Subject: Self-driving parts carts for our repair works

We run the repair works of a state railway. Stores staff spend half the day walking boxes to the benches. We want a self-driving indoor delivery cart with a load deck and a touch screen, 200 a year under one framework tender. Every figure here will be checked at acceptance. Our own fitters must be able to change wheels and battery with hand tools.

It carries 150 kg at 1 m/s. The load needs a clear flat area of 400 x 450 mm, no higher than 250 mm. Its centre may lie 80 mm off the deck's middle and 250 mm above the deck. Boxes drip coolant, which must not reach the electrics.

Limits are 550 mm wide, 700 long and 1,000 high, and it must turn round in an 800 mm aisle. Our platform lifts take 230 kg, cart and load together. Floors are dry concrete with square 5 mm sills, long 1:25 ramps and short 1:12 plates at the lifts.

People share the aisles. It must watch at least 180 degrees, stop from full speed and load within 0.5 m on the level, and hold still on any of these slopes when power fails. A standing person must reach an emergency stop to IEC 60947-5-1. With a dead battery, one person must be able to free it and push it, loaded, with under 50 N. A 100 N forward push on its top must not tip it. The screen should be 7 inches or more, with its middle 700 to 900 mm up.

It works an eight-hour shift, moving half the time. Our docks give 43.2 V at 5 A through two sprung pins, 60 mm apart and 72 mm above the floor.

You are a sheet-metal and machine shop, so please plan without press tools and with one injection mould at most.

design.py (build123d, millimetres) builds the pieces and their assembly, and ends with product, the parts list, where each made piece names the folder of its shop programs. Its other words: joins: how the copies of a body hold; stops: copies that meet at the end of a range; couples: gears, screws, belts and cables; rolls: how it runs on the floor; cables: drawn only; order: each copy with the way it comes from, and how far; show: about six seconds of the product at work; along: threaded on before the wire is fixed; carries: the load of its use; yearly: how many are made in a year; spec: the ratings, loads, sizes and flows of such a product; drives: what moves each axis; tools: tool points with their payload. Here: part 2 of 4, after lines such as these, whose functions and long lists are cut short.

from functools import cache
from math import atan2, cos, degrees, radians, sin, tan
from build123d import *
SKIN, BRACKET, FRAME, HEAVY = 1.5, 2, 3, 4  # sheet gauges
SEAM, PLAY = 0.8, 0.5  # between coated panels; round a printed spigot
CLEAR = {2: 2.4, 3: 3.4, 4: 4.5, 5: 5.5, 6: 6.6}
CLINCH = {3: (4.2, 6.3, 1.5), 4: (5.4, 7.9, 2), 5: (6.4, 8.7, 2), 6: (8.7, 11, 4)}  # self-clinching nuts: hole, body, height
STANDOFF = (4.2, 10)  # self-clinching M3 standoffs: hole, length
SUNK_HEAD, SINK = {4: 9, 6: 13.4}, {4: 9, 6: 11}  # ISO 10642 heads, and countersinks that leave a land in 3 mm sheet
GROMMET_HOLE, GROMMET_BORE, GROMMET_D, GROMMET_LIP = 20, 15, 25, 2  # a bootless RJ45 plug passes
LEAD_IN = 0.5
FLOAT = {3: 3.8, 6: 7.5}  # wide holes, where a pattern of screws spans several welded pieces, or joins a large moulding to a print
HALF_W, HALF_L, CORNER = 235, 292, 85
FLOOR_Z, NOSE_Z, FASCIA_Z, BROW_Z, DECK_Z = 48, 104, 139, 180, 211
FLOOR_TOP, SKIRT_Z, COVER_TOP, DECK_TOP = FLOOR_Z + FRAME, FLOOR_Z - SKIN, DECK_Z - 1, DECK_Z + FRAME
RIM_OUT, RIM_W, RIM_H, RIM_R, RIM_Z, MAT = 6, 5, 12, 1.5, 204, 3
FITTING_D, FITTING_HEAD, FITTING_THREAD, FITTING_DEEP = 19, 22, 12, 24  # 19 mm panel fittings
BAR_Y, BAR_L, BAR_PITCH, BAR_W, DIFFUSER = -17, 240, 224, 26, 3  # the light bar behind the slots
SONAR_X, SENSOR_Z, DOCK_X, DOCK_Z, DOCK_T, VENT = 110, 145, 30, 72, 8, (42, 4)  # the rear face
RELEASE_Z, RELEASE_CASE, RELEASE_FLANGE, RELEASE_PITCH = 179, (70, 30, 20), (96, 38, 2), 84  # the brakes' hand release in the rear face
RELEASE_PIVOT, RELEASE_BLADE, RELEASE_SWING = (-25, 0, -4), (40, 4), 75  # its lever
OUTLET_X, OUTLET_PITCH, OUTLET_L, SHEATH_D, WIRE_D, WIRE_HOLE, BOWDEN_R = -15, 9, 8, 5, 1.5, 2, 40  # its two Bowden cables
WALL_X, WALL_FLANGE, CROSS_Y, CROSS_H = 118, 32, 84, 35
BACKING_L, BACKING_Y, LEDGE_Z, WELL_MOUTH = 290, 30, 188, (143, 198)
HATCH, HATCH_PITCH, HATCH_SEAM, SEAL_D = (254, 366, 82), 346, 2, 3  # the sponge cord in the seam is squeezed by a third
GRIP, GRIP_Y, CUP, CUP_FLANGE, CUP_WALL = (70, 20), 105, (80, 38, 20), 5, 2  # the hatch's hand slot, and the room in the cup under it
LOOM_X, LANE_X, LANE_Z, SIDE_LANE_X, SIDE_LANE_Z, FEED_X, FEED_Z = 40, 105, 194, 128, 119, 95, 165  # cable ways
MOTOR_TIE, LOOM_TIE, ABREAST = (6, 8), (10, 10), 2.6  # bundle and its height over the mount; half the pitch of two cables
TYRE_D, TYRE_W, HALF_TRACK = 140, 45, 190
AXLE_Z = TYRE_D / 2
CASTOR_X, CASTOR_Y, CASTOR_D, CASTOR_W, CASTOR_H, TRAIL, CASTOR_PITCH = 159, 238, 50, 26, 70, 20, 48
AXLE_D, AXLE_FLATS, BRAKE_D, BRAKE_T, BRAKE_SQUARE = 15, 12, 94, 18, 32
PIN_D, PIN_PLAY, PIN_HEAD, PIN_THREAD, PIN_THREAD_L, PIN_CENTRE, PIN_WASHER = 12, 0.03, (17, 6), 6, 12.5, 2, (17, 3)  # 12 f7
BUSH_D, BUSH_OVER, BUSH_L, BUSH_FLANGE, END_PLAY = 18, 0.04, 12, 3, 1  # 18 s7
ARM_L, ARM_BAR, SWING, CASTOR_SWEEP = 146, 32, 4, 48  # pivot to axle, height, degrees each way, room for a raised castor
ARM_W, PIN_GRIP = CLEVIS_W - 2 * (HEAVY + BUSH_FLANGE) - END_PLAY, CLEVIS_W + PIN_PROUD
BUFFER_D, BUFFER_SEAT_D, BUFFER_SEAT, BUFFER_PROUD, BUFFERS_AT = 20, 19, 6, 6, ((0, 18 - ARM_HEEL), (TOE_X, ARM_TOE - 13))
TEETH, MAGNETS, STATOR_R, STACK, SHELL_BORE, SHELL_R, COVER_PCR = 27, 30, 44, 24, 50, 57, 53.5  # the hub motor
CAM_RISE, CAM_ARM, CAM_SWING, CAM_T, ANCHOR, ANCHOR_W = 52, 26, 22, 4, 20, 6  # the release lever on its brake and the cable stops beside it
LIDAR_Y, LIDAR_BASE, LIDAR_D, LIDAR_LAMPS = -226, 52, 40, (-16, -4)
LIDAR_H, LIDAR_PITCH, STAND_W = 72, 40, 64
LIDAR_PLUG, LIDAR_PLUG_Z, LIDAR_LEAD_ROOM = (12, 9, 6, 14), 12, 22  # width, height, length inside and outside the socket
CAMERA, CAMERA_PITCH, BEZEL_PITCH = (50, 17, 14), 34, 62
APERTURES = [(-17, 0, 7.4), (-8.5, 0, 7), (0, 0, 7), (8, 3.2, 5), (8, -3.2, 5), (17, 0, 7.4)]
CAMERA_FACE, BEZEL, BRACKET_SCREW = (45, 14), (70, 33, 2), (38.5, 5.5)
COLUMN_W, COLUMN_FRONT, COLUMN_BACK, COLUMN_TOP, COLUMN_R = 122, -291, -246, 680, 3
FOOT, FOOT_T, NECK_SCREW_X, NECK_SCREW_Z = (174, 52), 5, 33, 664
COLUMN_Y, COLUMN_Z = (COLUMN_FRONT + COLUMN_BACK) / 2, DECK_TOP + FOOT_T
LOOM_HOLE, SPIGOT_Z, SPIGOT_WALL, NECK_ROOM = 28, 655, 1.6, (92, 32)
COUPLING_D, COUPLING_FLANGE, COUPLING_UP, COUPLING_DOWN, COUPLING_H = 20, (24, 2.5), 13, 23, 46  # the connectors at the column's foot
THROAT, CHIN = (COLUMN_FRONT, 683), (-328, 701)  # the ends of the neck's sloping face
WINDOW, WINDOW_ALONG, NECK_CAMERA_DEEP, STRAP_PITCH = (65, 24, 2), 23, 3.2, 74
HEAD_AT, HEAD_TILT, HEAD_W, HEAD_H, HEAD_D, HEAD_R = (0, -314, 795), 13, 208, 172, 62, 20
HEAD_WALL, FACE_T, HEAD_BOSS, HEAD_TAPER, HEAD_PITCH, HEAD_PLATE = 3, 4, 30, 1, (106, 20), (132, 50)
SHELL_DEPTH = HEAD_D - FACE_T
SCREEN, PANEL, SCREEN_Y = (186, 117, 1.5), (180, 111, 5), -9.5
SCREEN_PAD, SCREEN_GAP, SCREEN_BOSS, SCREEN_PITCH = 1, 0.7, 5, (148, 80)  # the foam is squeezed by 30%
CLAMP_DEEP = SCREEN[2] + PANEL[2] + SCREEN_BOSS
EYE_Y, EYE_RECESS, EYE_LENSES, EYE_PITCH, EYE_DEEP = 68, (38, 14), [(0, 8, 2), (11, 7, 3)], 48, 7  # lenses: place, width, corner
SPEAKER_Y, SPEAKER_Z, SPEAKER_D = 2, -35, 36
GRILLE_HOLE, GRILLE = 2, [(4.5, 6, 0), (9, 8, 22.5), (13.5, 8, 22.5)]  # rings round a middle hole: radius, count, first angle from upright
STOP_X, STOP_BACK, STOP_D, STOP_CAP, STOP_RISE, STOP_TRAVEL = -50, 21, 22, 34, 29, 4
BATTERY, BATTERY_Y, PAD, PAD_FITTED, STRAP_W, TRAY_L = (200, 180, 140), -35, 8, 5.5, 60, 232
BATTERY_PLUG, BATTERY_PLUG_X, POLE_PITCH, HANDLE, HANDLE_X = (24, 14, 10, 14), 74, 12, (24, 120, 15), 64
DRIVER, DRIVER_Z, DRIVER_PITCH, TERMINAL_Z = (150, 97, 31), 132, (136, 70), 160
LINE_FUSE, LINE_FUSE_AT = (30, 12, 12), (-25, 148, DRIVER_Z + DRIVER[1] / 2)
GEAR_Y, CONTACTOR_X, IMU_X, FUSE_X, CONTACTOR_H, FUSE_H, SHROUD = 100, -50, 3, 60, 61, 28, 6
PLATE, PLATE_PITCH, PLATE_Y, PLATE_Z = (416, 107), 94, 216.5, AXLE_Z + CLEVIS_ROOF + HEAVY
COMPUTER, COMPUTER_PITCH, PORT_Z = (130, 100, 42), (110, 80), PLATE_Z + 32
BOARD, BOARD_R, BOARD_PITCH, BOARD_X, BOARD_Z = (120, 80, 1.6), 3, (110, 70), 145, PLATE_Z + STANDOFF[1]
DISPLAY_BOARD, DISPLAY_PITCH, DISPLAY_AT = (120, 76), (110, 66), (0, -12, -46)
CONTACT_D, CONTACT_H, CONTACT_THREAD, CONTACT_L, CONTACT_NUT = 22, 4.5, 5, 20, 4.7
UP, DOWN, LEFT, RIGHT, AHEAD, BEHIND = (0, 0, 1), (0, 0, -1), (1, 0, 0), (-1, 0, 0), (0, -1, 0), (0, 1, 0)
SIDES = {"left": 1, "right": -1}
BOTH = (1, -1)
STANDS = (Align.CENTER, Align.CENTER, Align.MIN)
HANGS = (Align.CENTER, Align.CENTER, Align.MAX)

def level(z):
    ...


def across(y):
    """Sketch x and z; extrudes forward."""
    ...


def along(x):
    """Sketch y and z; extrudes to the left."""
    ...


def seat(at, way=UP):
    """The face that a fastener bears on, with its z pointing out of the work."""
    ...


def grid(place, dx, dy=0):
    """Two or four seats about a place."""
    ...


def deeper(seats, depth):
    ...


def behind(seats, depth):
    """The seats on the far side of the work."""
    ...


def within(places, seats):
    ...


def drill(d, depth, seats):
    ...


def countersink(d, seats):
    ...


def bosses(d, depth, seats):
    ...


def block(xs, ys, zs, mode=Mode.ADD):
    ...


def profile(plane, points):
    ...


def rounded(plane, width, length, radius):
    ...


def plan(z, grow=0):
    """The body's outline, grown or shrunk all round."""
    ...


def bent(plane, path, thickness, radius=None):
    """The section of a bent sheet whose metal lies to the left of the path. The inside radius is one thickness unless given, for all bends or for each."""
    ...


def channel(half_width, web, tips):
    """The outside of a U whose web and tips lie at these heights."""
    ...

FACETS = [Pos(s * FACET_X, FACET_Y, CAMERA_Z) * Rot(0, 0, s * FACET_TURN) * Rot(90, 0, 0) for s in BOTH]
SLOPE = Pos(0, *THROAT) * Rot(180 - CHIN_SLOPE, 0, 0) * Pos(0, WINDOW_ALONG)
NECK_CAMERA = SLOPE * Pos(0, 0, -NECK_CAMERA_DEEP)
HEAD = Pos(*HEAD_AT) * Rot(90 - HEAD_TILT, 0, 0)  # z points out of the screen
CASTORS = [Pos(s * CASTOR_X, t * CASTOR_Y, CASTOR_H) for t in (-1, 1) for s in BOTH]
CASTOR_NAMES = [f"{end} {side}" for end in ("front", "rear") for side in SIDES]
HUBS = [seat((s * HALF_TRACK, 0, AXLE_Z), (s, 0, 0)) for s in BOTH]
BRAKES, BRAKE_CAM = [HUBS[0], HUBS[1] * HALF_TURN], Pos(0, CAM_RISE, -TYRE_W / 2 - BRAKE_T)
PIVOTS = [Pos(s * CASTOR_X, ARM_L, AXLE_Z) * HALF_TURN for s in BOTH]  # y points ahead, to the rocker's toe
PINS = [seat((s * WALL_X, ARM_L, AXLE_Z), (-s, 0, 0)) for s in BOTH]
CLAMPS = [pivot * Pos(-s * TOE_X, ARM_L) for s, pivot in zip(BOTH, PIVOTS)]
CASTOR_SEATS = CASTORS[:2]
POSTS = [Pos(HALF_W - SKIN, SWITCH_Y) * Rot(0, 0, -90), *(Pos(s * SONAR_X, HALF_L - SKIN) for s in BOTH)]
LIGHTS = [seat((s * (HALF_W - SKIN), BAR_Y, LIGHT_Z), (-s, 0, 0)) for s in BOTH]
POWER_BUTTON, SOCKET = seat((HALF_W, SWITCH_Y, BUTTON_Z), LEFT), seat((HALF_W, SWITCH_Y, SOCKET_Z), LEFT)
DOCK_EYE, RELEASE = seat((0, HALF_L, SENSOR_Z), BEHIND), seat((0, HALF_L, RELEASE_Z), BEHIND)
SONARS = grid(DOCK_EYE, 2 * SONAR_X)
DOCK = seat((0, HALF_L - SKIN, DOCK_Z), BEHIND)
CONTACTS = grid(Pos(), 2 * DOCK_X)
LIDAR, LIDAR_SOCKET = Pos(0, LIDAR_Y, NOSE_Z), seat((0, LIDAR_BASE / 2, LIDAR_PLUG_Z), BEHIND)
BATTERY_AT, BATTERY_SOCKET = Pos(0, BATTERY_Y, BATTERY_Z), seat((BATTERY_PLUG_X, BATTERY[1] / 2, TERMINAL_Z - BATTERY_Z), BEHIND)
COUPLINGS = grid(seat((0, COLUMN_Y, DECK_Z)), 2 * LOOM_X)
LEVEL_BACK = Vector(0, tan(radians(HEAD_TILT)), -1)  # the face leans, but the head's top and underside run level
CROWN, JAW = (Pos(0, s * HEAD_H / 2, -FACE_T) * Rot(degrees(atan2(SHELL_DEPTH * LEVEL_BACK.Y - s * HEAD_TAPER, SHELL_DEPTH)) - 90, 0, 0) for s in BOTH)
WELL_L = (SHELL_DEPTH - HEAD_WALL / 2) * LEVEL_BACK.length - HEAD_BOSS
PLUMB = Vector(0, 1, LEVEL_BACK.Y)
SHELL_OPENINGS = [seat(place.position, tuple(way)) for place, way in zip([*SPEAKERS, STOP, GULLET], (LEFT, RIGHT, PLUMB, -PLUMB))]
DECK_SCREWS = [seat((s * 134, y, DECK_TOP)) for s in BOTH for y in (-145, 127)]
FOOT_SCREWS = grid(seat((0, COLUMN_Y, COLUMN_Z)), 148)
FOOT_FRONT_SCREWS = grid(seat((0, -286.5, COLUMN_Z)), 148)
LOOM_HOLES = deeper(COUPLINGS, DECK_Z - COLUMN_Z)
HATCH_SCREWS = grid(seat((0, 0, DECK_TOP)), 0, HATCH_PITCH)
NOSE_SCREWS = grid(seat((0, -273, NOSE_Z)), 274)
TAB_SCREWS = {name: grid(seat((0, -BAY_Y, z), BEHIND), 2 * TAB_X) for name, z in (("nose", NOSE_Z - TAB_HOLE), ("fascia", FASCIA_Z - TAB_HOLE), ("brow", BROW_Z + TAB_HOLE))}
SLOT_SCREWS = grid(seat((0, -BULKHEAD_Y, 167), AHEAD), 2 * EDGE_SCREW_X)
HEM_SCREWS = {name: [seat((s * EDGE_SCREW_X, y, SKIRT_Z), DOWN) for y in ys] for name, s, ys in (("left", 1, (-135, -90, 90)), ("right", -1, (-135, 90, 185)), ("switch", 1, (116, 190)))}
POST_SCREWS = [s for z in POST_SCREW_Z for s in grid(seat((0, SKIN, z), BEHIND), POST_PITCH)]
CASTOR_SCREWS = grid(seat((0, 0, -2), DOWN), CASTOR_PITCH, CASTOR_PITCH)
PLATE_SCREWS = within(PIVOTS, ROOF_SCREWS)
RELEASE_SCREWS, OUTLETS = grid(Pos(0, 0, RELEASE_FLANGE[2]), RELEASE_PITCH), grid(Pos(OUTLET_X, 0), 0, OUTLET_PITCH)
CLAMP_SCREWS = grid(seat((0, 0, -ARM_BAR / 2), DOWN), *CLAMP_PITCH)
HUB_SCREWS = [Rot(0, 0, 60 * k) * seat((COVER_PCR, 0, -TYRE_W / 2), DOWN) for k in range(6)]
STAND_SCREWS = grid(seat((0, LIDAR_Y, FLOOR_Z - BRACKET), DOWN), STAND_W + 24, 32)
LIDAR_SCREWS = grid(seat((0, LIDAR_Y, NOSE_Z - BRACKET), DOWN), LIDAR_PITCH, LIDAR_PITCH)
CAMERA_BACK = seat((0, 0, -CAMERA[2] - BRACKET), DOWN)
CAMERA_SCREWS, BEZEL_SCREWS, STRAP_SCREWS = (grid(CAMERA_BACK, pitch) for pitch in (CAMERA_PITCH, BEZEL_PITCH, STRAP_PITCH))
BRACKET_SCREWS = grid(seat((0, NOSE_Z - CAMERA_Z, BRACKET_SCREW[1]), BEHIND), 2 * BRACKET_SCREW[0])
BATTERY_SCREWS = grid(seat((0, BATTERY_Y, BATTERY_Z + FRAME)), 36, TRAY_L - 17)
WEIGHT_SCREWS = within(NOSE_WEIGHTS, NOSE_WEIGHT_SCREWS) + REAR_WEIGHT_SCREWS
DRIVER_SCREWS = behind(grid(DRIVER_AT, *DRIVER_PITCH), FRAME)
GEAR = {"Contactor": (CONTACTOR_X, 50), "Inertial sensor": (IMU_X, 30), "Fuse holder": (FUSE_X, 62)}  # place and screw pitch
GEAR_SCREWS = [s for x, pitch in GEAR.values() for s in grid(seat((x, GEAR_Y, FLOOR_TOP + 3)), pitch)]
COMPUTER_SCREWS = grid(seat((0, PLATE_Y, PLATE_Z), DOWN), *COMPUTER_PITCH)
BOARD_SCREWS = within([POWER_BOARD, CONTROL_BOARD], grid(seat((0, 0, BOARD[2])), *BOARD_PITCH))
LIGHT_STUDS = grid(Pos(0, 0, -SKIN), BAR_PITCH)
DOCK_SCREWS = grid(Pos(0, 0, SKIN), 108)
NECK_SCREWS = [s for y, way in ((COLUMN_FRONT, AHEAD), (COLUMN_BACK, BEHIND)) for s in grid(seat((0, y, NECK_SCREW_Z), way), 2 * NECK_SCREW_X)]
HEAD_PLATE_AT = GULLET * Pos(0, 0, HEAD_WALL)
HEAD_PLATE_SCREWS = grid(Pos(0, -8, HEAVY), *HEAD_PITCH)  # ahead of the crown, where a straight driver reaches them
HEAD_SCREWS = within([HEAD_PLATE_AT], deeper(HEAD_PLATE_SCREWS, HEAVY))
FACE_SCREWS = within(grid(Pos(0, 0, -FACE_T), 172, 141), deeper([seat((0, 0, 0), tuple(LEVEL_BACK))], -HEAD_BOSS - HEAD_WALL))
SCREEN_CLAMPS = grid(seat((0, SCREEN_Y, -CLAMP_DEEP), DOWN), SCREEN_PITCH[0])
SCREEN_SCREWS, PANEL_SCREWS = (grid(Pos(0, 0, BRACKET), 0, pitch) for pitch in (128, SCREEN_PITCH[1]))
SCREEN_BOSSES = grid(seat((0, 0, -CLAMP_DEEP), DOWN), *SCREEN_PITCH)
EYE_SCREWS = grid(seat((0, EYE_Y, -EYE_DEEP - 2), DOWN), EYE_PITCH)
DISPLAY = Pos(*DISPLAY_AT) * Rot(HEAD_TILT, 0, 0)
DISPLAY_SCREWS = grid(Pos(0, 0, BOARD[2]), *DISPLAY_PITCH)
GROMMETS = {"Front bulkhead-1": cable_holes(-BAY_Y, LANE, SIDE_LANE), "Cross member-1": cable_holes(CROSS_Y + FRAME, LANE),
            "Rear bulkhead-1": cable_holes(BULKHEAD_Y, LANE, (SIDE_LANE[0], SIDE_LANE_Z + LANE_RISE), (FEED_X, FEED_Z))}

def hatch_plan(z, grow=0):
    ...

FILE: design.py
def make_hatch():
    """Over battery, fuse, contactor and driver; it lies under the mat, on the walls and deck supports"""
    with BuildPart() as hatch:
        extrude(hatch_plan(DECK_Z), FRAME)
        countersink(4, HATCH_SCREWS)
        with BuildSketch(level(DECK_Z)), Locations((0, GRIP_Y)):  # hand slot, behind the battery
            SlotOverall(*GRIP)
        extrude(amount=FRAME, mode=Mode.SUBTRACT)
    return hatch.part


def make_grip_cup():
    """Closes the hand slot from below; the fingers hook 18 mm under the hatch itself"""
    with BuildPart() as cup:
        extrude(rounded(level(0), CUP[0] + 2 * CUP_FLANGE, CUP[1] + 2 * CUP_FLANGE, 2 * CUP_FLANGE), -FRAME)  # glue flange
        extrude(rounded(level(0), CUP[0] + 2 * CUP_WALL, CUP[1] + 2 * CUP_WALL, CUP_FLANGE + CUP_WALL), -CUP[2] - CUP_WALL)
        extrude(rounded(level(0), *CUP[:2], CUP_FLANGE), -CUP[2], mode=Mode.SUBTRACT)
    return cup.part


def make_hatch_seal():
    """Rolled into the seam once the hatch is screwed down; drawn unsqueezed"""
    path = hatch_plan(0, HATCH_SEAM / 2).wire()
    with BuildPart() as seal:
        with BuildSketch(Plane(path @ 0, z_dir=path % 0)):
            Circle(SEAL_D / 2)
        sweep(path=path)
    return seal.part


def make_backing_bar():
    """Two under the deck back the side panels' top edges; a third in the brow lies in the deck support's slots"""
    with BuildPart() as bar:
        Box(RIM_W, RIM_H, BACKING_L)
    return bar.part


def make_deck_rim():
    with BuildPart() as rim:
        extrude(bent(level(0), channel(HALF_W + RIM_OUT, -HALF_L - RIM_OUT, 0), RIM_W, CORNER + RIM_OUT - RIM_W), RIM_H)
        fillet([edge for edge in rim.edges().filter_by(Plane.XY) if edge.center().Y < -1], RIM_R)
    return rim.part


def make_mat():
    with BuildPart() as mat:
        extrude(plan(0, RIM_OUT - RIM_W - 0.5), MAT)
        extrude(rounded(Plane((0, COLUMN_Y - 10, 0)), FOOT[0] + 1, FOOT[1] + 21, 6.5), MAT, mode=Mode.SUBTRACT)
        drill(15, MAT, deeper(DECK_SCREWS, DECK_TOP - MAT))
        with BuildSketch():  # a ring in four arcs shows the white hatch; the centre of any load over 50 kg belongs inside it, as a label on the column's back must say, which has no entry yet
            Circle(80)
            Circle(76, mode=Mode.SUBTRACT)
            Rectangle(170, 16, mode=Mode.SUBTRACT)
            Rectangle(16, 170, mode=Mode.SUBTRACT)
        extrude(amount=MAT, mode=Mode.SUBTRACT)
    return mat.part


def make_foot_flange():
    with BuildPart() as flange:
        extrude(rounded(Plane((0, COLUMN_Y, DECK_TOP)), *FOOT, 6), FOOT_T)
        extrude(plan(DECK_TOP, RIM_OUT - RIM_W - PLAY), FOOT_T, mode=Mode.INTERSECT)
        drill(FLOAT[6], FOOT_T, FOOT_SCREWS)
        drill(CLEAR[3], FOOT_T, FOOT_FRONT_SCREWS)
        drill(LOOM_HOLE, FOOT_T, LOOM_HOLES)
    return flange.part


def make_column():
    with BuildPart() as column:
        extrude(bent(level(COLUMN_Z), channel(COLUMN_W / 2, COLUMN_FRONT, COLUMN_BACK), SKIN, COLUMN_R), COLUMN_TOP - COLUMN_Z)
        drill(CLEAR[3], SKIN, NECK_SCREWS[:2])
    return column.part


def make_column_back():
    with BuildPart() as back:
        block((SKIN - COLUMN_W / 2, COLUMN_W / 2 - SKIN), (COLUMN_BACK - SKIN, COLUMN_BACK), (COLUMN_Z, COLUMN_TOP))
        drill(CLEAR[3], SKIN, NECK_SCREWS[2:])
    return back.part


# ---------------------------------------------------------------- neck and head
def in_head(x, y, z):
    return tuple((HEAD * Pos(x, y, z)).position)


def make_neck():
    heel, nape = (in_head(0, y, -HEAD_D)[1:] for y in (SHELL_DEPTH * LEVEL_BACK.Y + HEAD_TAPER - HEAD_H / 2, -HEAD_H / 4))
    lip = point(HEAD * JAW, y=1.5)[1:]
    play = SKIN + PLAY
    front, back = COLUMN_FRONT + play + SPIGOT_WALL, COLUMN_BACK - play - SPIGOT_WALL
    room = [(front, SPIGOT_Z), (back, SPIGOT_Z), (back, nape[1] - 15), (nape[0] - 2, nape[1] - 4), (CHIN[0] + 3, nape[1] - 4), (CHIN[0] + 3, CHIN[1] + 3), (front, THROAT[1] + 2.2)]
    with BuildPart() as neck:
        extrude(profile(along(0), [(COLUMN_FRONT, COLUMN_TOP), (COLUMN_BACK, COLUMN_TOP), (COLUMN_BACK, nape[1] - 13), nape, heel, lip, CHIN, THROAT]), COLUMN_W / 2, both=True)
        extrude(rounded(Plane((0, COLUMN_Y, SPIGOT_Z)), COLUMN_W - 2 * play, COLUMN_BACK - COLUMN_FRONT - 2 * play, 2), COLUMN_TOP - SPIGOT_Z)
        chamfer(neck.edges().group_by(Axis.Z)[0], LEAD_IN)
        extrude(profile(along(0), room), COLUMN_W / 2 - play - SPIGOT_WALL, both=True, mode=Mode.SUBTRACT)
        bosses(10, 7, deeper(NECK_SCREWS, play))
        with Locations(*deeper(NECK_SCREWS, SKIN)):  # ramped pads bear on the column; the thin wall gives to its tolerance
            Cone(6, 4, PLAY, align=HANGS)
        drill(4, 7 + PLAY, deeper(NECK_SCREWS, SKIN))
        for s in BOTH:  # webs for the ties that carry the column's cables
            block((s * (LOOM_X + LOOM_TIE[1]), s * (LOOM_X + LOOM_TIE[1] + SPIGOT_WALL)), (front, back), (SPIGOT_Z, SPIGOT_Z + 20))
        posts = within([NECK_CAMERA], deeper(STRAP_SCREWS, BRACKET))
        bosses(9, CAMERA[2], posts)
        drill(4, 7, posts)
        extrude(rounded(Plane(SLOPE), WINDOW[0] + 0.4, WINDOW[1] + 0.4, 2.2), -WINDOW[2], mode=Mode.SUBTRACT)
        extrude(rounded(Plane(SLOPE * Pos(0, WINDOW[1] / 2)), 9.4, 6.4, 1.2), -WINDOW[2], mode=Mode.SUBTRACT)
        extrude(rounded(Plane(SLOPE), CAMERA[0] + 1, CAMERA[1] + 1, 6), -6, mode=Mode.SUBTRACT)
        lugs = within([HEAD], deeper(HEAD_SCREWS, HEAD_WALL + 0.02))
        bosses(14, 10, lugs)
        drill(5, 8, lugs)
    return neck.part


def make_neck_window():
    with BuildPart() as window:
        extrude(rounded(level(0), *WINDOW[:2], 2), -WINDOW[2])
        extrude(rounded(Plane((0, WINDOW[1] / 2, 0)), 9, 6, 1), -WINDOW[2])  # locating tongue
    return window.part


def head_body(inset, radius):
    """The head behind its bezel, or the room that lies so far inside it."""
    outlines = []
    for depth in (0, SHELL_DEPTH - inset):
        draft = HEAD_TAPER * depth / SHELL_DEPTH
        plane = Plane(Vector(0, 0, -FACE_T) + LEVEL_BACK * depth)
        outlines.append(rounded(plane, HEAD_W - 2 * (inset + draft), HEAD_H - 2 * (inset * LEVEL_BACK.length + draft), HEAD_R - inset - draft))
    with BuildPart() as body:
        loft(outlines, ruled=True)
        fillet(body.edges().group_by(Axis.Z)[0], radius)
    return body.part


def drafted(d, depth, seats, mode=Mode.ADD):
    with Locations(*seats):
        Cone(d / 2 + depth * tan(radians(1)), d / 2, depth, align=HANGS, mode=mode)


def make_head_shell():
    with BuildPart() as shell:
        add(head_body(0, 3.5))
        add(head_body(HEAD_WALL, 1), mode=Mode.SUBTRACT)
        drafted(11, WELL_L, behind(FACE_SCREWS, HEAD_WALL))  # screw wells, open to the back
        drafted(7, WELL_L + HEAD_WALL, behind(FACE_SCREWS, 0), Mode.SUBTRACT)
        drill(FLOAT[3], HEAD_WALL, FACE_SCREWS)
        for post in within([DISPLAY], deeper(DISPLAY_SCREWS, BOARD[2])):
            height = (post.position.Z + HEAD_D - HEAD_WALL / 2) * LEVEL_BACK.length
            drafted(8, height, [post])
            drafted(3, height, behind([post], height - HEAD_WALL / 2), Mode.SUBTRACT)
            drill(4, min(height - HEAD_WALL / 2, 6), [post])
        for s in BOTH:  # ribs take a slap on the stop button
            loft([rounded(Plane(Vector(STOP_X + s * 22, HEAD_H / 2 - 2 - height / 2, -FACE_T) + LEVEL_BACK * depth), width, height, 0.4)
                  for depth, width, height in ((4, 1.4, 8), (SHELL_DEPTH - HEAD_WALL + 0.5, 2.4, 15))], ruled=True)
        grille = [Pos(), *(Rot(0, 0, first + 360 * k / count) * Pos(r, 0) for r, count, first in GRILLE for k in range(count))]
        left, right, top, bottom = deeper(SHELL_OPENINGS, -2)
        drill(GRILLE_HOLE, 2 * HEAD_WALL, within([left * Rot(0, 0, HEAD_TILT), right * Rot(0, 0, -HEAD_TILT)], grille))
        drill(STOP_D + 0.3, 2 * HEAD_WALL, [top])  # IEC 60947-5-1, 22.3 mm
        drill(CLEAR[4], 2 * HEAD_WALL, deeper([seat(s.position, tuple(PLUMB)) for s in HEAD_SCREWS], -1))
        extrude(rounded(Plane(bottom), *NECK_ROOM, 3), -2 * HEAD_WALL, mode=Mode.SUBTRACT)
    return shell.part


def make_head_plate():
    """Clamps the shell's whole floor onto the neck, out to the back wall, so a push on the head doesn't bend the plastic"""
    with BuildPart() as plate:
        extrude(rounded(level(0), *HEAD_PLATE, 4), HEAVY)
        extrude(rounded(level(0), *NECK_ROOM, 3), HEAVY, mode=Mode.SUBTRACT)
        drill(CLEAR[4], HEAVY, HEAD_PLATE_SCREWS)
    return plate.part


def make_head_bezel():
    lip = HEAD_WALL + PLAY
    with BuildPart() as bezel:
        extrude(rounded(level(0), HEAD_W, HEAD_H, HEAD_R), -FACE_T)
        fillet(bezel.edges().group_by(Axis.Z)[-1], 3)
        with BuildSketch(level(-FACE_T)):  # the lip that enters the shell
            RectangleRounded(HEAD_W - 2 * lip, HEAD_H - 2 * lip, HEAD_R - lip)
            offset(amount=-2, mode=Mode.SUBTRACT)
        extrude(amount=3, dir=LEVEL_BACK.normalized())
        for seats, d, depth, hole, deep in ((deeper(FACE_SCREWS, HEAD_WALL), 8, FACE_T + HEAD_BOSS + 1.5, 4, 7), (within(SCREEN_CLAMPS, deeper(SCREEN_SCREWS, BRACKET)), 8, CLAMP_DEEP, 4, 5.5),
                                            (deeper(EYE_SCREWS, 2), 6, EYE_DEEP, 3, 4.5)):
            bosses(d, depth - FACE_T, seats)
            drill(hole, deep, seats)
        extrude(rounded(Plane((0, SCREEN_Y, 0)), SCREEN[0] + 1, SCREEN[1] + 1, 3.5), -SCREEN[2] - SCREEN_GAP, mode=Mode.SUBTRACT)
        extrude(rounded(Plane((0, SCREEN_Y, 0)), PANEL[0] + 1, PANEL[1] + 1, 1), -FACE_T, mode=Mode.SUBTRACT)
        with BuildSketch(), Locations((0, EYE_Y)):
            SlotOverall(*EYE_RECESS)
        extrude(amount=-2, mode=Mode.SUBTRACT)
        for x, d, corner in EYE_LENSES:
            extrude(rounded(Plane((x, EYE_Y, 0)), d + 0.4, d + 0.4, corner + 0.2), -FACE_T, mode=Mode.SUBTRACT)
    return bezel.part


def make_screen_clamp():
    """Screwed to the bezel and to the screen's back, it draws the glass onto its foam seal"""
    with BuildPart() as clamp:
        extrude(rounded(level(0), 10, 137, 2), BRACKET)
        drill(CLEAR[3], BRACKET, SCREEN_SCREWS + PANEL_SCREWS)
    return clamp.part


def make_screen_pad():
    with BuildPart() as pad:
        extrude(rounded(level(0), *SCREEN[:2], 3), SCREEN_PAD)
        extrude(rounded(level(0), PANEL[0] + 1, PANEL[1] + 1, 1), SCREEN_PAD, mode=Mode.SUBTRACT)
    return pad.part


# ---------------------------------------------------------------- bought hub motor: z points outward from the tyre's middle
INNER_BEARING, OUTER_BEARING = (15, 20.4, 32, 9, -23), (12, 17.1, 28, 8, 10)  # bore, inner ring, outside, width, place
AXLE_END = CASTOR_X - ARM_W / 2 - 1 - HALF_TRACK
BRAKE_BACK, BRAKE_DISC = -TYRE_W / 2 - BRAKE_T, (80, 2.6, -27.8)  # diameter, thickness, place


def make_tyre():
    with BuildPart() as tyre:
        Cylinder(TYRE_D / 2, TYRE_W)
        fillet(tyre.edges().filter_by(GeomType.CIRCLE), 7)
        Hole(SHELL_R)
        for z in (-7, 5):  # tread grooves
            revolve(profile(Plane.XZ, [(AXLE_Z - 2, z), (AXLE_Z + 1, z), (AXLE_Z + 1, z + 2), (AXLE_Z - 2, z + 2)]), mode=Mode.SUBTRACT)
    return tyre.part


def make_hub_shell():
    out, (_, _, d, width, z) = TYRE_W / 2, OUTER_BEARING
    with BuildPart() as shell:
        revolve(profile(Plane.XZ, [(0, out + 1), (0, z + width + 1.5), (d / 2 - 3, z + width + 1.5), (d / 2 - 3, z + width + 0.5), (d / 2, z + width + 0.5), (d / 2, z), (d / 2 + 4, z), (d / 2 + 6, out - 4),
                                   (SHELL_BORE, out - 4), (SHELL_BORE, 3 - out), (SHELL_R, 3 - out), (SHELL_R, out), (SHELL_R - 4, out), (SHELL_R - 6, out - 1.5), (26, out - 1.5), (20, out + 1)]))
        drill(3, 11, HUB_SCREWS)
    return shell.part


def make_hub_cover():
    out, (_, _, d, width, z) = -TYRE_W / 2, INNER_BEARING
    with BuildPart() as cover:
        revolve(profile(Plane.XZ, [(d / 2 - 3, z - 2), (d / 2 + 4, z - 2), (d / 2 + 7, out), (SHELL_R, out), (SHELL_R, out + 3), (SHELL_BORE, out + 3), (SHELL_BORE, out + 5), (SHELL_BORE - 3, out + 5),
                                   (SHELL_BORE - 3, out + 2.5), (d / 2 + 3, out + 2.5), (d / 2 + 3, z + width), (d / 2, z + width), (d / 2, z), (d / 2 - 3, z)]))
        drill(CLEAR[3], 3, HUB_SCREWS)
        with BuildSketch(level(z - 2)):  # drives the brake's disc
            RectangleRounded(BRAKE_SQUARE, BRAKE_SQUARE, 8)
            Circle(d / 2 - 3, mode=Mode.SUBTRACT)
        extrude(amount=BRAKE_DISC[2] - z + 2)
    return cover.part


def make_brake_body():
    """Coil, springs, armature and counter plate, keyed on the axle's flats; drawn released. On top, the boss of the release cam and a cable stop for either hand."""
    r, (disc, thickness, z) = BRAKE_D / 2, BRAKE_DISC
    with BuildPart() as body:
        revolve(profile(Plane.XZ, [(0, BRAKE_BACK - 1), (11, BRAKE_BACK - 1), (11, BRAKE_BACK), (r, BRAKE_BACK), (r, z - 0.2), (0, z - 0.2)]))
        with Locations((0, 0, z - 0.2)), PolarLocations((r + disc / 2) / 2, 3):
            Cylinder(2.5, thickness + 0.4, align=STANDS)
        with BuildSketch(level(z + thickness + 0.2)):
            Circle(r)
            Circle(25, mode=Mode.SUBTRACT)
        extrude(amount=1.8)
        block((-7, 7), (r - 2, CAM_RISE + 6), (BRAKE_BACK + CAM_T + 0.2, z - 0.2))
        with Locations(BRAKE_CAM):
            Cylinder(3.05, CAM_T + 6, align=STANDS, mode=Mode.SUBTRACT)
        with Locations((0, ANCHOR, BRAKE_BACK)), GridLocations(2 * ANCHOR, 0, 2, 1):
            Box(ANCHOR_W, CAM_RISE + CAM_ARM + 4 - ANCHOR, CAM_T, align=(Align.CENTER, Align.MIN, Align.MIN))
        drill(WIRE_HOLE, 2 * r, [BRAKE_CAM * seat((r, CAM_ARM, CAM_T / 2), LEFT)])
        with BuildSketch():
            Circle(AXLE_D / 2)
            Rectangle(AXLE_D, AXLE_FLATS, mode=Mode.INTERSECT)
        extrude(amount=AXLE_END, mode=Mode.SUBTRACT)
    return body.part


def make_brake_lever():
    """Its cam lifts the armature off the disc: 10 mm of cable at 25 N. The brake's springs bring it back."""
    with BuildPart() as lever:
        with BuildSketch(), Locations((0, CAM_ARM / 2)):
            SlotCenterToCenter(CAM_ARM, 8, rotation=90)
        extrude(amount=CAM_T)
        Cylinder(3, CAM_T + 6, align=STANDS)
        drill(WIRE_HOLE, 8, [seat((4, CAM_ARM, CAM_T / 2), LEFT)])
    return lever.part


def make_brake_disc():
    d, thickness, z = BRAKE_DISC
    with BuildPart() as disc:
        with BuildSketch(level(z)):
            Circle(d / 2)
            RectangleRounded(BRAKE_SQUARE, BRAKE_SQUARE, 8, mode=Mode.SUBTRACT)
        extrude(amount=thickness)
    return disc.part


def make_magnet_ring():
    with BuildPart() as ring:
        with BuildSketch():
            Circle(SHELL_BORE)
            Circle(SHELL_BORE - 3, mode=Mode.SUBTRACT)
            with PolarLocations(STATOR_R + 2, MAGNETS):
                Rectangle(3, 8)
        extrude(amount=STACK / 2, both=True)
    return ring.part

def make_stator():
    with BuildPart() as stator:
        with BuildSketch():
            Circle(STATOR_R)
            Circle(STATOR_R - 2, mode=Mode.SUBTRACT)
            with PolarLocations(STATOR_R - 1, TEETH, 180 / TEETH):  # slot mouths
                Rectangle(4, 2, mode=Mode.SUBTRACT)
            with PolarLocations(STATOR_R - 9, TEETH):
                Rectangle(16, 3.5)
            Circle(STATOR_R - 15)
            Circle(STATOR_R - 21, mode=Mode.SUBTRACT)
        extrude(amount=STACK / 2, both=True)
        with BuildSketch():  # spider
            Circle(STATOR_R - 21)
            Circle(AXLE_D / 2 + 1, mode=Mode.SUBTRACT)
            with PolarLocations(16.5, 4):
                Circle(4, mode=Mode.SUBTRACT)
        extrude(amount=4, both=True)
    return stator.part


def make_winding():
    with BuildPart() as winding:
        with PolarLocations(STATOR_R - 7.5, TEETH):  # one coil on each tooth
            Box(10, 7, STACK + 6)
            Box(10, 3.5, STACK, mode=Mode.SUBTRACT)
        with BuildSketch(level(-STACK / 2 - 3)):  # phase links
            Circle(STATOR_R - 8)
            Circle(STATOR_R - 11, mode=Mode.SUBTRACT)
        extrude(amount=-1)
    return winding.part


def make_hall_board():
    with BuildPart() as board:
        z = -STACK / 2 - 4
        revolve(profile(Plane.XZ, [(22, z), (22, z - 1.2), (STATOR_R, z - 1.2), (STATOR_R, z)]), revolution_arc=120)
        with Locations((0, 0, z)), PolarLocations(STATOR_R - 1.2, 3, 20, 120):  # three Hall sensors at the slot mouths
            Box(1.5, 4, 3.8, align=STANDS)
    return board.part


def make_axle():
    r, flats = AXLE_D / 2, BRAKE_DISC[2] - 0.2
    inner, outer, tip = INNER_BEARING[4] + INNER_BEARING[3], OUTER_BEARING[4], OUTER_BEARING[0] / 2
    with BuildPart() as axle:
        revolve(profile(Plane.XZ, [(4, AXLE_END), (r - LEAD_IN, AXLE_END), (r, AXLE_END + LEAD_IN), (r, inner), (r + 1, inner), (r + 1, outer), (tip, outer), (tip, outer + 8), (0, outer + 8), (0, -5), (4, -5)]))
        for s in BOTH:
            block((-r, r), (s * AXLE_FLATS / 2, s * AXLE_D), (AXLE_END, flats), Mode.SUBTRACT)
        drill(6, 9, [seat((0, 9, -9), BEHIND)])  # the leads come out beside the stator
    return axle.part


# ---------------------------------------------------------------- bought castor: the plate's top is z = 0, the wheel trails at +y
CASTOR_AXLE = (0, TRAIL, CASTOR_D / 2 - CASTOR_H)


def make_castor_plate():
    with BuildPart() as plate:
        extrude(rounded(level(0), CASTOR_PITCH + 12, CASTOR_PITCH + 12, 5), -2)
        drill(6.4, 2, CASTOR_SCREWS)
        revolve(profile(Plane.XZ, [(0, -2), (0, -14), (4, -14), (6, -12.2), (4, -12.2), (4, -5.8), (18, -5.8), (15, -2)]))  # upper race and king pin
    return plate.part


def make_castor_fork():
    half = CASTOR_W / 2 + 3
    with BuildPart() as fork:
        extrude(bent(across(0), channel(half, -10, -CASTOR_H), 2), CASTOR_D, both=True)
        extrude(profile(along(0), [(-18, -10), (-18, -16), (TRAIL - 6, CASTOR_AXLE[2] - 8), (TRAIL + 4, CASTOR_AXLE[2] - 8), (TRAIL + 8, CASTOR_AXLE[2] - 2), (20, -10)]), half, both=True, mode=Mode.INTERSECT)
        revolve(profile(Plane.XZ, [(0, -10), (20, -10), (18, -6), (0, -6)]))  # lower race
        drill(8.2, 13, [Pos()])
        with Locations(seat(CASTOR_AXLE, LEFT)):  # riveted axle
            Cylinder(3, 2 * half)
            with Locations((0, 0, half + 0.75), (0, 0, -half - 0.75)):
                Cylinder(5, 1.5)
    return fork.part


def make_castor_wheel():
    with BuildPart() as wheel:
        with Locations(seat(CASTOR_AXLE, LEFT)):
            Cylinder(CASTOR_D / 2, CASTOR_W)
            fillet(wheel.edges().filter_by(GeomType.CIRCLE), 4)
            with Locations((0, 0, CASTOR_W / 2), (0, 0, -CASTOR_W / 2)):
                Cylinder(CASTOR_D / 2 - 8, 6, mode=Mode.SUBTRACT)
            Cylinder(8, CASTOR_W + 1.6)
            Cylinder(3.1, CASTOR_D, mode=Mode.SUBTRACT)
    return wheel.part


# ---------------------------------------------------------------- bought sensors, controls and electrics
def make_lidar():
    with BuildPart() as lidar:
        extrude(rounded(level(0), LIDAR_BASE, LIDAR_BASE, 3), FASCIA_Z - NOSE_Z)
        Cylinder(LIDAR_D / 2, LIDAR_H, align=STANDS)
        fillet(lidar.edges().group_by(Axis.Z)[-1], 3)
        drill(3, 8, grid(seat((0, 0, 0), DOWN), LIDAR_PITCH, LIDAR_PITCH))
        bosses(4, 2, [Pos(x, 1.5 - LIDAR_BASE / 2, FASCIA_Z - NOSE_Z + 1) for x in LIDAR_LAMPS])
        socket(LIDAR_SOCKET, LIDAR_PLUG)
    return lidar.part


def keyed(plane, width, height):
    """A plug's section: two cut corners let it in one way only."""
    with BuildSketch(plane) as section:
        Rectangle(width, height)
        chamfer(section.vertices().group_by(Axis.X)[0], height / 4)
    return section.sketch


def socket(place, size):
    extrude(keyed(Plane(place), *size[:2]), -size[2], mode=Mode.SUBTRACT)


def make_plug(width, height, inside, outside):
    with BuildPart() as body:
        extrude(keyed(level(0), width, height), -inside)
        chamfer(body.edges().group_by(Axis.Z)[0], LEAD_IN)
        extrude(rounded(level(0), width + 2, height + 2, 2), outside)
    return body.part


def make_battery_plug():
    with BuildPart() as body:
        add(make_plug(*BATTERY_PLUG))
        drill(6, sum(BATTERY_PLUG[2:]), grid(Pos(0, 0, BATTERY_PLUG[3]), POLE_PITCH))  # a crimped contact for each pole
    return body.part


def make_column_socket():
    with BuildPart() as body:
        Cylinder(COUPLING_FLANGE[0] / 2, COUPLING_FLANGE[1], align=STANDS)
        bosses(COUPLING_D, COUPLING_UP + 10, [Pos(0, 0, COUPLING_UP)])
        Cylinder(COUPLING_D / 2 - 1.5, COUPLING_DOWN, align=HANGS)  # the leads leave it sideways
        drill(17, 10, [Pos(0, 0, COUPLING_UP)])
    return body.part


def make_column_plug():
    r, ring = COUPLING_D / 2, COUPLING_FLANGE[0] / 2
    with BuildPart() as body:
        revolve(profile(Plane.XZ, [(0, 4), (8.3, 4), (8.3, COUPLING_UP), (r, COUPLING_UP), (r, 6), (ring, 6), (ring, 18), (r, 18), (r, COUPLING_H - 10), (r - 3, COUPLING_H), (0, COUPLING_H)]))
    return body.part


@cache
def make_camera_optics():
    with BuildPart() as optics:
        extrude(rounded(level(-3), CAMERA_FACE[0] - 2, CAMERA_FACE[1] - 1, 2), -2)
        for x, y, d in APERTURES:
            bosses(d, 4, [Pos(x, y, 1)])
            drill(d / 2, 0.5, [Pos(x, y, 1)])  # the lens in its barrel
    return optics.part


def make_camera_case():
    with BuildPart() as case:
        extrude(rounded(level(0), *CAMERA[:2], 6), -CAMERA[2])
        with BuildSketch():
            SlotOverall(*CAMERA_FACE)
        extrude(amount=1)
        add(make_camera_optics(), mode=Mode.SUBTRACT)
        drill(3, BRACKET + 6, CAMERA_SCREWS)
        extrude(rounded(Plane(CAMERA_BACK), 9, 4, 1.5), -BRACKET - 5, mode=Mode.SUBTRACT)  # USB-C socket
    return case.part


def make_touchscreen():
    with BuildPart() as screen:
        extrude(rounded(level(0), *SCREEN[:2], 3), -SCREEN[2])
        extrude(rounded(level(-SCREEN[2]), *PANEL[:2], 1), -PANEL[2])
        block((-12, 12), (-28, -20), (-SCREEN[2], -SCREEN[2] - PANEL[2] - 2))  # ribbon socket
        bosses(7, SCREEN_BOSS, SCREEN_BOSSES)
        drill(3, SCREEN_BOSS, SCREEN_BOSSES)
    return screen.part


def make_face_sensor():
    with BuildPart() as sensor:
        extrude(rounded(level(-EYE_DEEP), EYE_PITCH + 7, 12, 2), -2)
        for x, d, corner in EYE_LENSES:
            extrude(rounded(Plane((x, 0, -EYE_DEEP)), d, d, corner), EYE_DEEP - 1.5)
            drill(d - 4, 0.5, [Pos(x, 0, -1.5)])
        drill(CLEAR[2], 2, grid(Pos(0, 0, -EYE_DEEP), EYE_PITCH))
    return sensor.part


def make_display_board():
    with BuildPart() as board:
        extrude(rounded(level(0), *DISPLAY_BOARD, 3), BOARD[2])
        drill(3.2, BOARD[2], DISPLAY_SCREWS)
        block((-18, 18), (-16, 12), (0, 7))  # shielded processor
        with GridLocations(20, 58, 5, 2):  # sockets
            Box(14, 7, 7, align=STANDS)
    return board.part


def make_speaker():
    r = SPEAKER_D / 2
    with BuildPart() as speaker:
        revolve(profile(Plane.XZ, [(0, -1.5), (0, -9), (9, -9), (9, -4), (r - 3, -4), (r, -1.5), (r, 0), (r - 2.5, 0), (5, -2.5)]))
    return speaker.part


def make_antenna():
    with BuildPart() as antenna:
        extrude(rounded(level(0), 45, 10, 1), 0.8)
    return antenna.part


def make_stop_body():
    with BuildPart() as body:
        Cylinder(13, 9, align=STANDS)
        Cylinder(STOP_D / 2, 14, align=HANGS)
        Cylinder(STOP_D / 2 - 1, 32, align=HANGS)
        drill(12.2, 14, [Pos(0, 0, 9)])
        with Locations((0, 0, -32)), GridLocations(9, 9, 2, 2):
            Box(2.8, 0.5, 6, align=HANGS)
    return body.part


def make_stop_cap():
    r, skirt = STOP_CAP / 2, 9 + STOP_TRAVEL
    with BuildPart() as cap:
        with BuildSketch(Plane.XZ):
            with BuildLine():
                Polyline((0, STOP_RISE), (0, STOP_TRAVEL - 5), (6, STOP_TRAVEL - 5), (6, skirt), (13.5, skirt), (14, STOP_RISE - 11), (r, STOP_RISE - 6), (r, STOP_RISE - 3))
                RadiusArc((r, STOP_RISE - 3), (0, STOP_RISE), -50)
            make_face()
        revolve()
    return cap.part


@cache
def make_fitting(recess_d, recess_depth, length=FITTING_DEEP):
    """The threaded barrel of a panel button, socket or sensor."""
    with BuildPart() as fitting:
        Cylinder(FITTING_HEAD / 2, 1.5, align=STANDS)
        chamfer(fitting.edges().group_by(Axis.Z)[-1], 0.6)
        Cylinder(FITTING_D / 2, FITTING_THREAD, align=HANGS)
        Cylinder(FITTING_D / 2 - 1.5, length, align=HANGS)
        drill(recess_d, recess_depth, [Pos(0, 0, 1.5)])
    return fitting.part


def make_power_button():
    with BuildPart() as button:
        bosses(15, 3, [Pos(0, 0, 1.5)])
    return button.part


def make_release_case():
    """A cup with two cable stops; its latch and microswitch are not drawn."""
    (length, width, depth), flange = RELEASE_CASE, RELEASE_FLANGE[2]
    with BuildPart() as case:
        extrude(rounded(level(0), *RELEASE_FLANGE[:2], 6), flange)
        extrude(rounded(level(0), length, width, 4), -depth)
        extrude(rounded(level(flange), length - 4, width - 4, 2), -depth, mode=Mode.SUBTRACT)
        with Locations(seat(RELEASE_PIVOT, BEHIND)):
            Cylinder(2, width)
        bosses(SHEATH_D + 3, OUTLET_L, deeper(OUTLETS, depth))
        drill(WIRE_HOLE, depth + OUTLET_L, OUTLETS)
        drill(CLEAR[3], flange, RELEASE_SCREWS)
    return case.part


def make_release_lever():
    (x, _, z), width, face = RELEASE_PIVOT, RELEASE_CASE[1] - 4.6, RELEASE_FLANGE[2]
    with BuildPart() as lever:
        block((x, x + RELEASE_BLADE[0]), (-width / 2, width / 2), (face - RELEASE_BLADE[1], face))
        with Locations(seat(RELEASE_PIVOT, BEHIND)):
            Cylinder(face - z, width)
            Cylinder(2.05, width, mode=Mode.SUBTRACT)
    return lever.part


def make_precharge_fuse():
    length, width, height = LINE_FUSE
    with BuildPart() as holder:
        extrude(rounded(level(0), length, width, 2), height)
        extrude(rounded(level(height), length - 10, width - 2, 2), 6)  # its cap
    return holder.part


def make_light_bar():
    with BuildPart() as bar:
        extrude(rounded(level(0), BAR_L, BAR_W, 3), 2)
        Box(BAR_PITCH - 14, BAR_W - 2, 7, align=STANDS)
        Box(BAR_PITCH - 18, BAR_W - 6, 5, align=STANDS, mode=Mode.SUBTRACT)
        with Locations((0, 0, 5)), GridLocations(17, 0, 12, 1):  # LEDs
            Box(5, 5, 1.6, align=HANGS)
        drill(CLEAR[3], 2, grid(Pos(0, 0, 2), BAR_PITCH))
    return bar.part


def make_battery():
    with BuildPart() as battery:
        extrude(rounded(level(0), *BATTERY[:2], 6), BATTERY[2])
        socket(BATTERY_SOCKET, BATTERY_PLUG)
        for x in (HANDLE_X, -HANDLE_X):  # two carrying handles, each over a finger well
            extrude(rounded(Plane((x, 0, BATTERY[2])), HANDLE[0] + 36, HANDLE[1] - 16, 8), -12, mode=Mode.SUBTRACT)
            extrude(bent(along(x), channel(HANDLE[1] / 2, BATTERY[2] + HANDLE[2], BATTERY[2]), 4), HANDLE[0] / 2, both=True)
    return battery.part


def make_servo_driver():
    with BuildPart() as driver:
        extrude(rounded(level(0), *DRIVER[:2], 3), DRIVER[2])
        drill(4, 9, grid(seat((0, 0, 0), DOWN), *DRIVER_PITCH))
        with Locations((CONTACTOR_X, TERMINAL_Z - DRIVER_Z, DRIVER[2])):  # supply terminals
            Box(34, 12, 5, align=STANDS)
        with Locations((0, 0, DRIVER[2] / 2)):  # a motor socket at each end
            Box(DRIVER[0] + 10, 36, 14)
        with Locations((25, 0, DRIVER[2])), GridLocations(9, 0, 9, 1):  # cooling ribs
            Box(5, DRIVER[1] - 16, 8, mode=Mode.SUBTRACT)
    return driver.part


def gear_foot(name, width):
    pitch = GEAR[name][1]
    extrude(rounded(level(0), pitch + 9, width, 3), 3)
    drill(CLEAR[4], 3, grid(Pos(0, 0, 3), pitch))


def make_contactor():
    with BuildPart() as contactor:
        gear_foot("Contactor", 20)
        Cylinder(18, CONTACTOR_H, align=STANDS)
        drill(7, SHROUD, grid(Pos(0, 0, CONTACTOR_H), 20))  # the leads enter through its terminal cover
    return contactor.part


def make_fuse_holder():
    with BuildPart() as holder:
        gear_foot("Fuse holder", 22)
        extrude(rounded(level(0), 50, 20, 3), FUSE_H)
        drill(7, SHROUD, [Pos(x, 0, FUSE_H) for x in (20, 0, -20)])  # through its cover: feed, 10 A way, 30 A way
    return holder.part


def make_inertial_sensor():
    with BuildPart() as sensor:
        gear_foot("Inertial sensor", 24)
        Box(20, 22, 12, align=STANDS)
    return sensor.part


def make_computer():
    with BuildPart() as computer:
        extrude(rounded(level(0), *COMPUTER[:2], 4), COMPUTER[2])
        with Locations((0, 0, COMPUTER[2])), GridLocations(9, 0, 12, 1):  # cooling fins
            Box(6, COMPUTER[1], 14, mode=Mode.SUBTRACT)
        with Locations((0, 0, PORT_Z - PLATE_Z - BRACKET)), GridLocations(COMPUTER[0], 16, 2, 5):  # sockets
            Box(8, 13, 8, mode=Mode.SUBTRACT)
        drill(4, 8, grid(seat((0, 0, 0), DOWN), *COMPUTER_PITCH))
    return computer.part


# ---------------------------------------------------------------- standard parts
BUTTON_HEADS = {3: (5.7, 1.65, 2), 4: (7.6, 2.2, 2.5), 5: (9.5, 2.75, 3), 6: (10.5, 3.3, 4)}  # ISO 7380: head, height, key
CAP_HEADS = {2: (3.8, 2, 1.5), 5: (8.5, 5, 4)}  # ISO 4762


@cache
def make_screw(d, length, cap=False):
    head, height, key = (CAP_HEADS if cap else BUTTON_HEADS)[d]
    with BuildPart() as screw:
        if cap:
            Cylinder(head / 2, height, align=STANDS)
        else:
            with BuildSketch(Plane.XZ):
                with BuildLine():
                    rim = Polyline((0.62 * key, height), (0, height), (0, 0), (head / 2, 0), (head / 2, 0.15 * height))
                    RadiusArc(rim @ 1, rim @ 0, -0.6 * head)
                make_face()
            revolve()
        Cylinder(d / 2, length, align=HANGS)
        with BuildSketch(level(height)):
            RegularPolygon(key / 2, 6, major_radius=False)
        extrude(amount=-0.55 * height, mode=Mode.SUBTRACT)
    return screw.part


def make_sunk_screw(d, length):
    r, head = d / 2, SUNK_HEAD[d] / 2
    with BuildPart() as screw:
        revolve(profile(Plane.XZ, [(0, 0), (head, 0), (r, r - head), (r, -length), (0, -length)]))
        with BuildSketch():
            RegularPolygon(BUTTON_HEADS[d][2] / 2, 6, major_radius=False)
        extrude(amount=-0.45 * d, mode=Mode.SUBTRACT)
    return screw.part


@cache
def make_nut(d, flats, height, collar=0):
    with BuildPart() as nut:
        with BuildSketch():
            RegularPolygon(flats / 2, 6, major_radius=False)
        extrude(amount=height)
        if collar:
            Cylinder(flats / 2 - 0.5, height + collar, align=STANDS)
        Hole(d / 2)
    return nut.part


@cache
def make_clinch_nut(d):
    hole, body, height = CLINCH[d]
    with BuildPart() as nut:
        Cylinder(body / 2, height, align=STANDS)
        Cylinder(hole / 2, 0.9, align=HANGS)
        Hole(d / 2)
    return nut.part


@cache
def make_insert(d, length):
    with BuildPart() as insert:
        Cylinder((d + 1) / 2, length, align=HANGS)
        Hole(d / 2)
    return insert.part


def make_stud():
    with BuildPart() as stud:
        Cylinder(1.5, 12, align=STANDS)
    return stud.part


def make_bush():
    with BuildPart() as bush:
        Cylinder(BUSH_D / 2 + 3, BUSH_FLANGE, align=STANDS)
        Cylinder((BUSH_D + BUSH_OVER) / 2, BUSH_L - BUSH_FLANGE, align=HANGS)
        Hole(PIN_D / 2)
        rims = bush.edges().filter_by(GeomType.CIRCLE).group_by(Axis.Z)
        chamfer(rims[0] + rims[-1], 0.4)
    return bush.part


def make_grommet():
    with BuildPart() as grommet:
        Cylinder(GROMMET_HOLE / 2, FRAME, align=HANGS)
        bosses(GROMMET_D, GROMMET_LIP, [Pos(0, 0, GROMMET_LIP), Pos(0, 0, -FRAME)])
        fillet(grommet.edges().filter_by(GeomType.CIRCLE).group_by(SortBy.RADIUS)[-1], 0.8)
        Hole(GROMMET_BORE / 2)
    return grommet.part


def make_cable_tie(bundle, height):
    with BuildPart() as tie:
        extrude(rounded(level(0), 19, 19, 2), 2)
        Box(3.6, 5, height, align=STANDS)
        with Locations(seat((0, 0, height), LEFT)):
            Cylinder(bundle / 2 + 1, 3.6)
            Cylinder(bundle / 2, 3.6, mode=Mode.SUBTRACT)
    return tie.part


def make_ring_terminal():
    with BuildPart() as terminal:
        Cylinder(5, 1, align=STANDS)
        block((-2, 2), (0, 10), (0, 1))
        block((-2.5, 2.5), (9, 19), (0, 5))
        Hole(5.3 / 2)
    return terminal.part


# ---------------------------------------------------------------- fasteners and small fittings, by what they hold
def by_side(job, places, seats):
    return {f"{side} {job}": within([place], seats) for side, place in zip(SIDES, places)}


FITTED = {
    "Screw M3x6": {**by_side("camera", FACETS, CAMERA_SCREWS), **by_side("bezel", FACETS, BEZEL_SCREWS), "neck camera": within([NECK_CAMERA], CAMERA_SCREWS),
                   "camera strap": within([NECK_CAMERA], STRAP_SCREWS), "lidar": LIDAR_SCREWS, "stand": STAND_SCREWS, "boards": BOARD_SCREWS,
                   **{f"{name} hem": row for name, row in HEM_SCREWS.items()},
                   "display": within([HEAD * DISPLAY], DISPLAY_SCREWS), "screen": within([HEAD], within(SCREEN_CLAMPS, SCREEN_SCREWS + PANEL_SCREWS))},
    "Black screw M3x6": {**by_side("bracket", FACETS, BRACKET_SCREWS), "neck": NECK_SCREWS, "switch panel": within(POSTS[:1], POST_SCREWS), "rear cover": within(POSTS[1:], POST_SCREWS),
                         "release": within([RELEASE], RELEASE_SCREWS)},
    "Black screw M3x10": {"foot": FOOT_FRONT_SCREWS},
    "Screw M3x8": {**by_side("hub", HUBS, HUB_SCREWS), "face": within([HEAD], FACE_SCREWS)},
    "Screw M4x6": {"plate": PLATE_SCREWS},
    "Screw M4x8": {**TAB_SCREWS, "slot": SLOT_SCREWS, "computer": COMPUTER_SCREWS},
    "Screw M4x10": {"gear": GEAR_SCREWS, "driver": DRIVER_SCREWS, "dock": within([DOCK], DOCK_SCREWS)},
    "Screw M4x12": {"head": within([HEAD * HEAD_PLATE_AT], HEAD_PLATE_SCREWS)},
    "Hatch screw": {"hatch": HATCH_SCREWS},
    "Deck screw": {"deck": deeper(DECK_SCREWS, (SINK[6] - SUNK_HEAD[6]) / 2)},  # their heads end 1.8 under the mat's top
    "Screw M5x8": {"nose": NOSE_SCREWS},
    "Screw M5x12": {"battery": BATTERY_SCREWS, "weights": WEIGHT_SCREWS},
    "Screw M6x12": {"front castors": within(CASTOR_SEATS, CASTOR_SCREWS), **by_side("castor", CASTORS[2:], CASTOR_SCREWS)},
    "Screw M6x20": {"foot": FOOT_SCREWS},
    "Clamp screw": by_side("axle", CLAMPS, CLAMP_SCREWS),
    "Sensor screw": {"face": within([HEAD], EYE_SCREWS)},
    "Clinch nut M3": {**by_side("bracket", FACETS, behind(BRACKET_SCREWS, SKIN + BRACKET)), "release": within([RELEASE], behind(RELEASE_SCREWS, RELEASE_FLANGE[2] + SKIN))},
    "Clinch nut M4": {**{name: behind(row, FRAME + SKIN) for name, row in TAB_SCREWS.items()}, **by_side("panel", behind(SLOT_SCREWS, FRAME + SKIN), [Pos()]),
                      "pan": behind(GEAR_SCREWS, 3 + FRAME)},
    "Clinch nut M5": {"beam": behind(NOSE_SCREWS, SKIN + FRAME), "pan": behind(BATTERY_SCREWS, 2 * FRAME + BRACKET)},
    "Clinch nut M6": {**{name: within([place], behind(CASTOR_SCREWS, 2 + HEAVY)) for name, place in zip(CASTOR_NAMES, CASTOR_SEATS)},
                      "left wall": behind(DECK_SCREWS[:2], 2 * FRAME), "right wall": behind(DECK_SCREWS[2:], 2 * FRAME), "support": behind(FOOT_SCREWS, FOOT_T + FRAME + HEAVY)},
    "Board standoff": {"plate": deeper(BOARD_SCREWS, BOARD[2] + STANDOFF[1])},
    "Light stud": by_side("panel", LIGHTS, LIGHT_STUDS),
    "Light nut": by_side("panel", LIGHTS, deeper(LIGHT_STUDS, -SKIN - DIFFUSER - 2)),
    "Insert M2": {"bezel": within([HEAD], deeper(EYE_SCREWS, 2))},
    "Insert M3": {**by_side("bezel", FACETS, deeper(BEZEL_SCREWS, BRACKET)), "neck": deeper(NECK_SCREWS, SKIN) + within([NECK_CAMERA], deeper(STRAP_SCREWS, BRACKET)),
                  "shell": within([HEAD * DISPLAY], deeper(DISPLAY_SCREWS, BOARD[2])),
                  "bezel": within([HEAD], deeper(FACE_SCREWS, HEAD_WALL) + within(SCREEN_CLAMPS, deeper(SCREEN_SCREWS, BRACKET)))},
    "Insert M4": {"neck": within([HEAD], deeper(HEAD_SCREWS, HEAD_WALL))},
    "Pivot bush": by_side("arm", PIVOTS, [seat((s * ARM_W / 2, 0, 0), (s, 0, 0)) for s in BOTH]),
    "Buffer": {f"{side} arm": [pivot * Pos(-s * x, y, ARM_BAR / 2 - BUFFER_SEAT) for x, y in BUFFERS_AT] for (side, s), pivot in zip(SIDES.items(), PIVOTS)},
    "Lock nut": by_side("pivot", behind(PINS, PIN_GRIP + PIN_WASHER[1]), [Pos()]),
    "Socket nut": {"column": behind(COUPLINGS, HEAVY)},
    "Grommet": GROMMETS,
    "Motor lead tie": {"walls": [seat((s * (WALL_X - FRAME), GEAR_Y, DRIVER_Z), (-s, 0, 0)) for s in BOTH]},
    "Loom tie": {"walls": [seat((s * WALL_X, 0, SIDE_LANE_Z), (s, 0, 0)) for s in BOTH],
                 "neck": [seat((s * (LOOM_X + LOOM_TIE[1]), COLUMN_Y, SPIGOT_Z + 10), (-s, 0, 0)) * Rot(0, 0, 90) for s in BOTH]},
    "Panel nut": {"switch panel": behind([POWER_BUTTON, SOCKET], SKIN), "rear cover": behind([DOCK_EYE, *SONARS], SKIN)},
    "Dock contact": {"dock": within([DOCK], CONTACTS)},
    "Ring terminal": {"dock": within([DOCK], behind(CONTACTS, DOCK_T + CONTACT_NUT))},  # locked between two nuts, so no plastic lies in the joint
    "Contact nut": {"dock": within([DOCK], behind(CONTACTS, DOCK_T)), "terminal": within([DOCK], behind(CONTACTS, DOCK_T + CONTACT_NUT + 1))},
}


def copies(shape, places):
    return [place * shape for place in places]


def fitted(piece, shape):
    return copies(shape, [place for row in FITTED[piece].values() for place in row])


def named(piece, job):
    """The copies of a fastener that do one job, with their places."""
    every = [(name, place) for name, row in FITTED[piece].items() for place in row]
    return {f"{piece}-{k}": place for k, (name, place) in enumerate(every, 1) if name == job}


def out_of(place, length=1):
    return tuple(round(length * v, 4) + 0.0 for v in Plane(place).z_dir)


def point(place, x=0, y=0, z=0):
    return tuple(round(v, 2) for v in (place * Pos(x, y, z)).position)


# ---------------------------------------------------------------- joins and order of assembly
def put(names, way=None, travel=60):
    return {"put": [names] if isinstance(names, str) else list(names), **({"from": way, "travel": travel} if way else {})}


def fit(piece, job, travel=14):
    """The steps that bring these fasteners in, each along its own axis."""
    ways = {}
    for name, place in named(piece, job).items():
        ways.setdefault(out_of(place, 1 if travel > 0 else -1), []).append(name)
    return [put(names, way, abs(travel)) for way, names in ways.items()]


def group(name, *steps):
    return {"group": name, "steps": list(steps)}


def several(piece, count=2):
    return [f"{piece}-{k + 1}" for k in range(count)]


PRESSED = {
    **{f"Castor seat-{k}": [("Clinch nut M6", name)] for k, name in enumerate(CASTOR_NAMES[:2], 1)},
    **{f"{side.title()} wall-1": [("Clinch nut M6", f"{side} wall")] for side in SIDES},
    **{f"{side.title()} panel-1": [("Clinch nut M4", f"{side} panel"), ("Light stud", f"{side} panel")] for side in SIDES},
    **{f"{side.title()} rocker-1": [("Pivot bush", f"{side} arm"), ("Buffer", f"{side} arm")] for side in SIDES},
    **{f"Camera bezel-{k}": [("Insert M3", f"{side} bezel")] for k, side in enumerate(SIDES, 1)},
    **{f"Camera bracket-{k}": [("Clinch nut M3", f"{side} bracket")] for k, side in enumerate(SIDES, 1)},
    "Floor pan-1": [("Clinch nut M4", "pan"), ("Clinch nut M5", "pan")],
    "Nose beam-1": [("Clinch nut M5", "beam")],
    "Deck support-1": [("Clinch nut M6", "support")],
    "Nose top-1": [("Clinch nut M4", "nose")],
    "Fascia top-1": [("Clinch nut M4", "fascia")],
    "Brow soffit-1": [("Clinch nut M4", "brow")],
    "Rear cover-1": [("Clinch nut M3", "release")],
    "Electronics plate-1": [("Board standoff", "plate")],
    "Neck-1": [("Insert M3", "neck"), ("Insert M4", "neck")],
    "Head shell-1": [("Insert M3", "shell")],
    "Head bezel-1": [("Insert M3", "bezel"), ("Insert M2", "bezel")],
}


def prepared(host):
    from_behind = ("Board standoff", "Light stud")
    return [put(host), *(step for piece, job in PRESSED[host] for step in fit(piece, job, -16 if piece in from_behind else 12))]
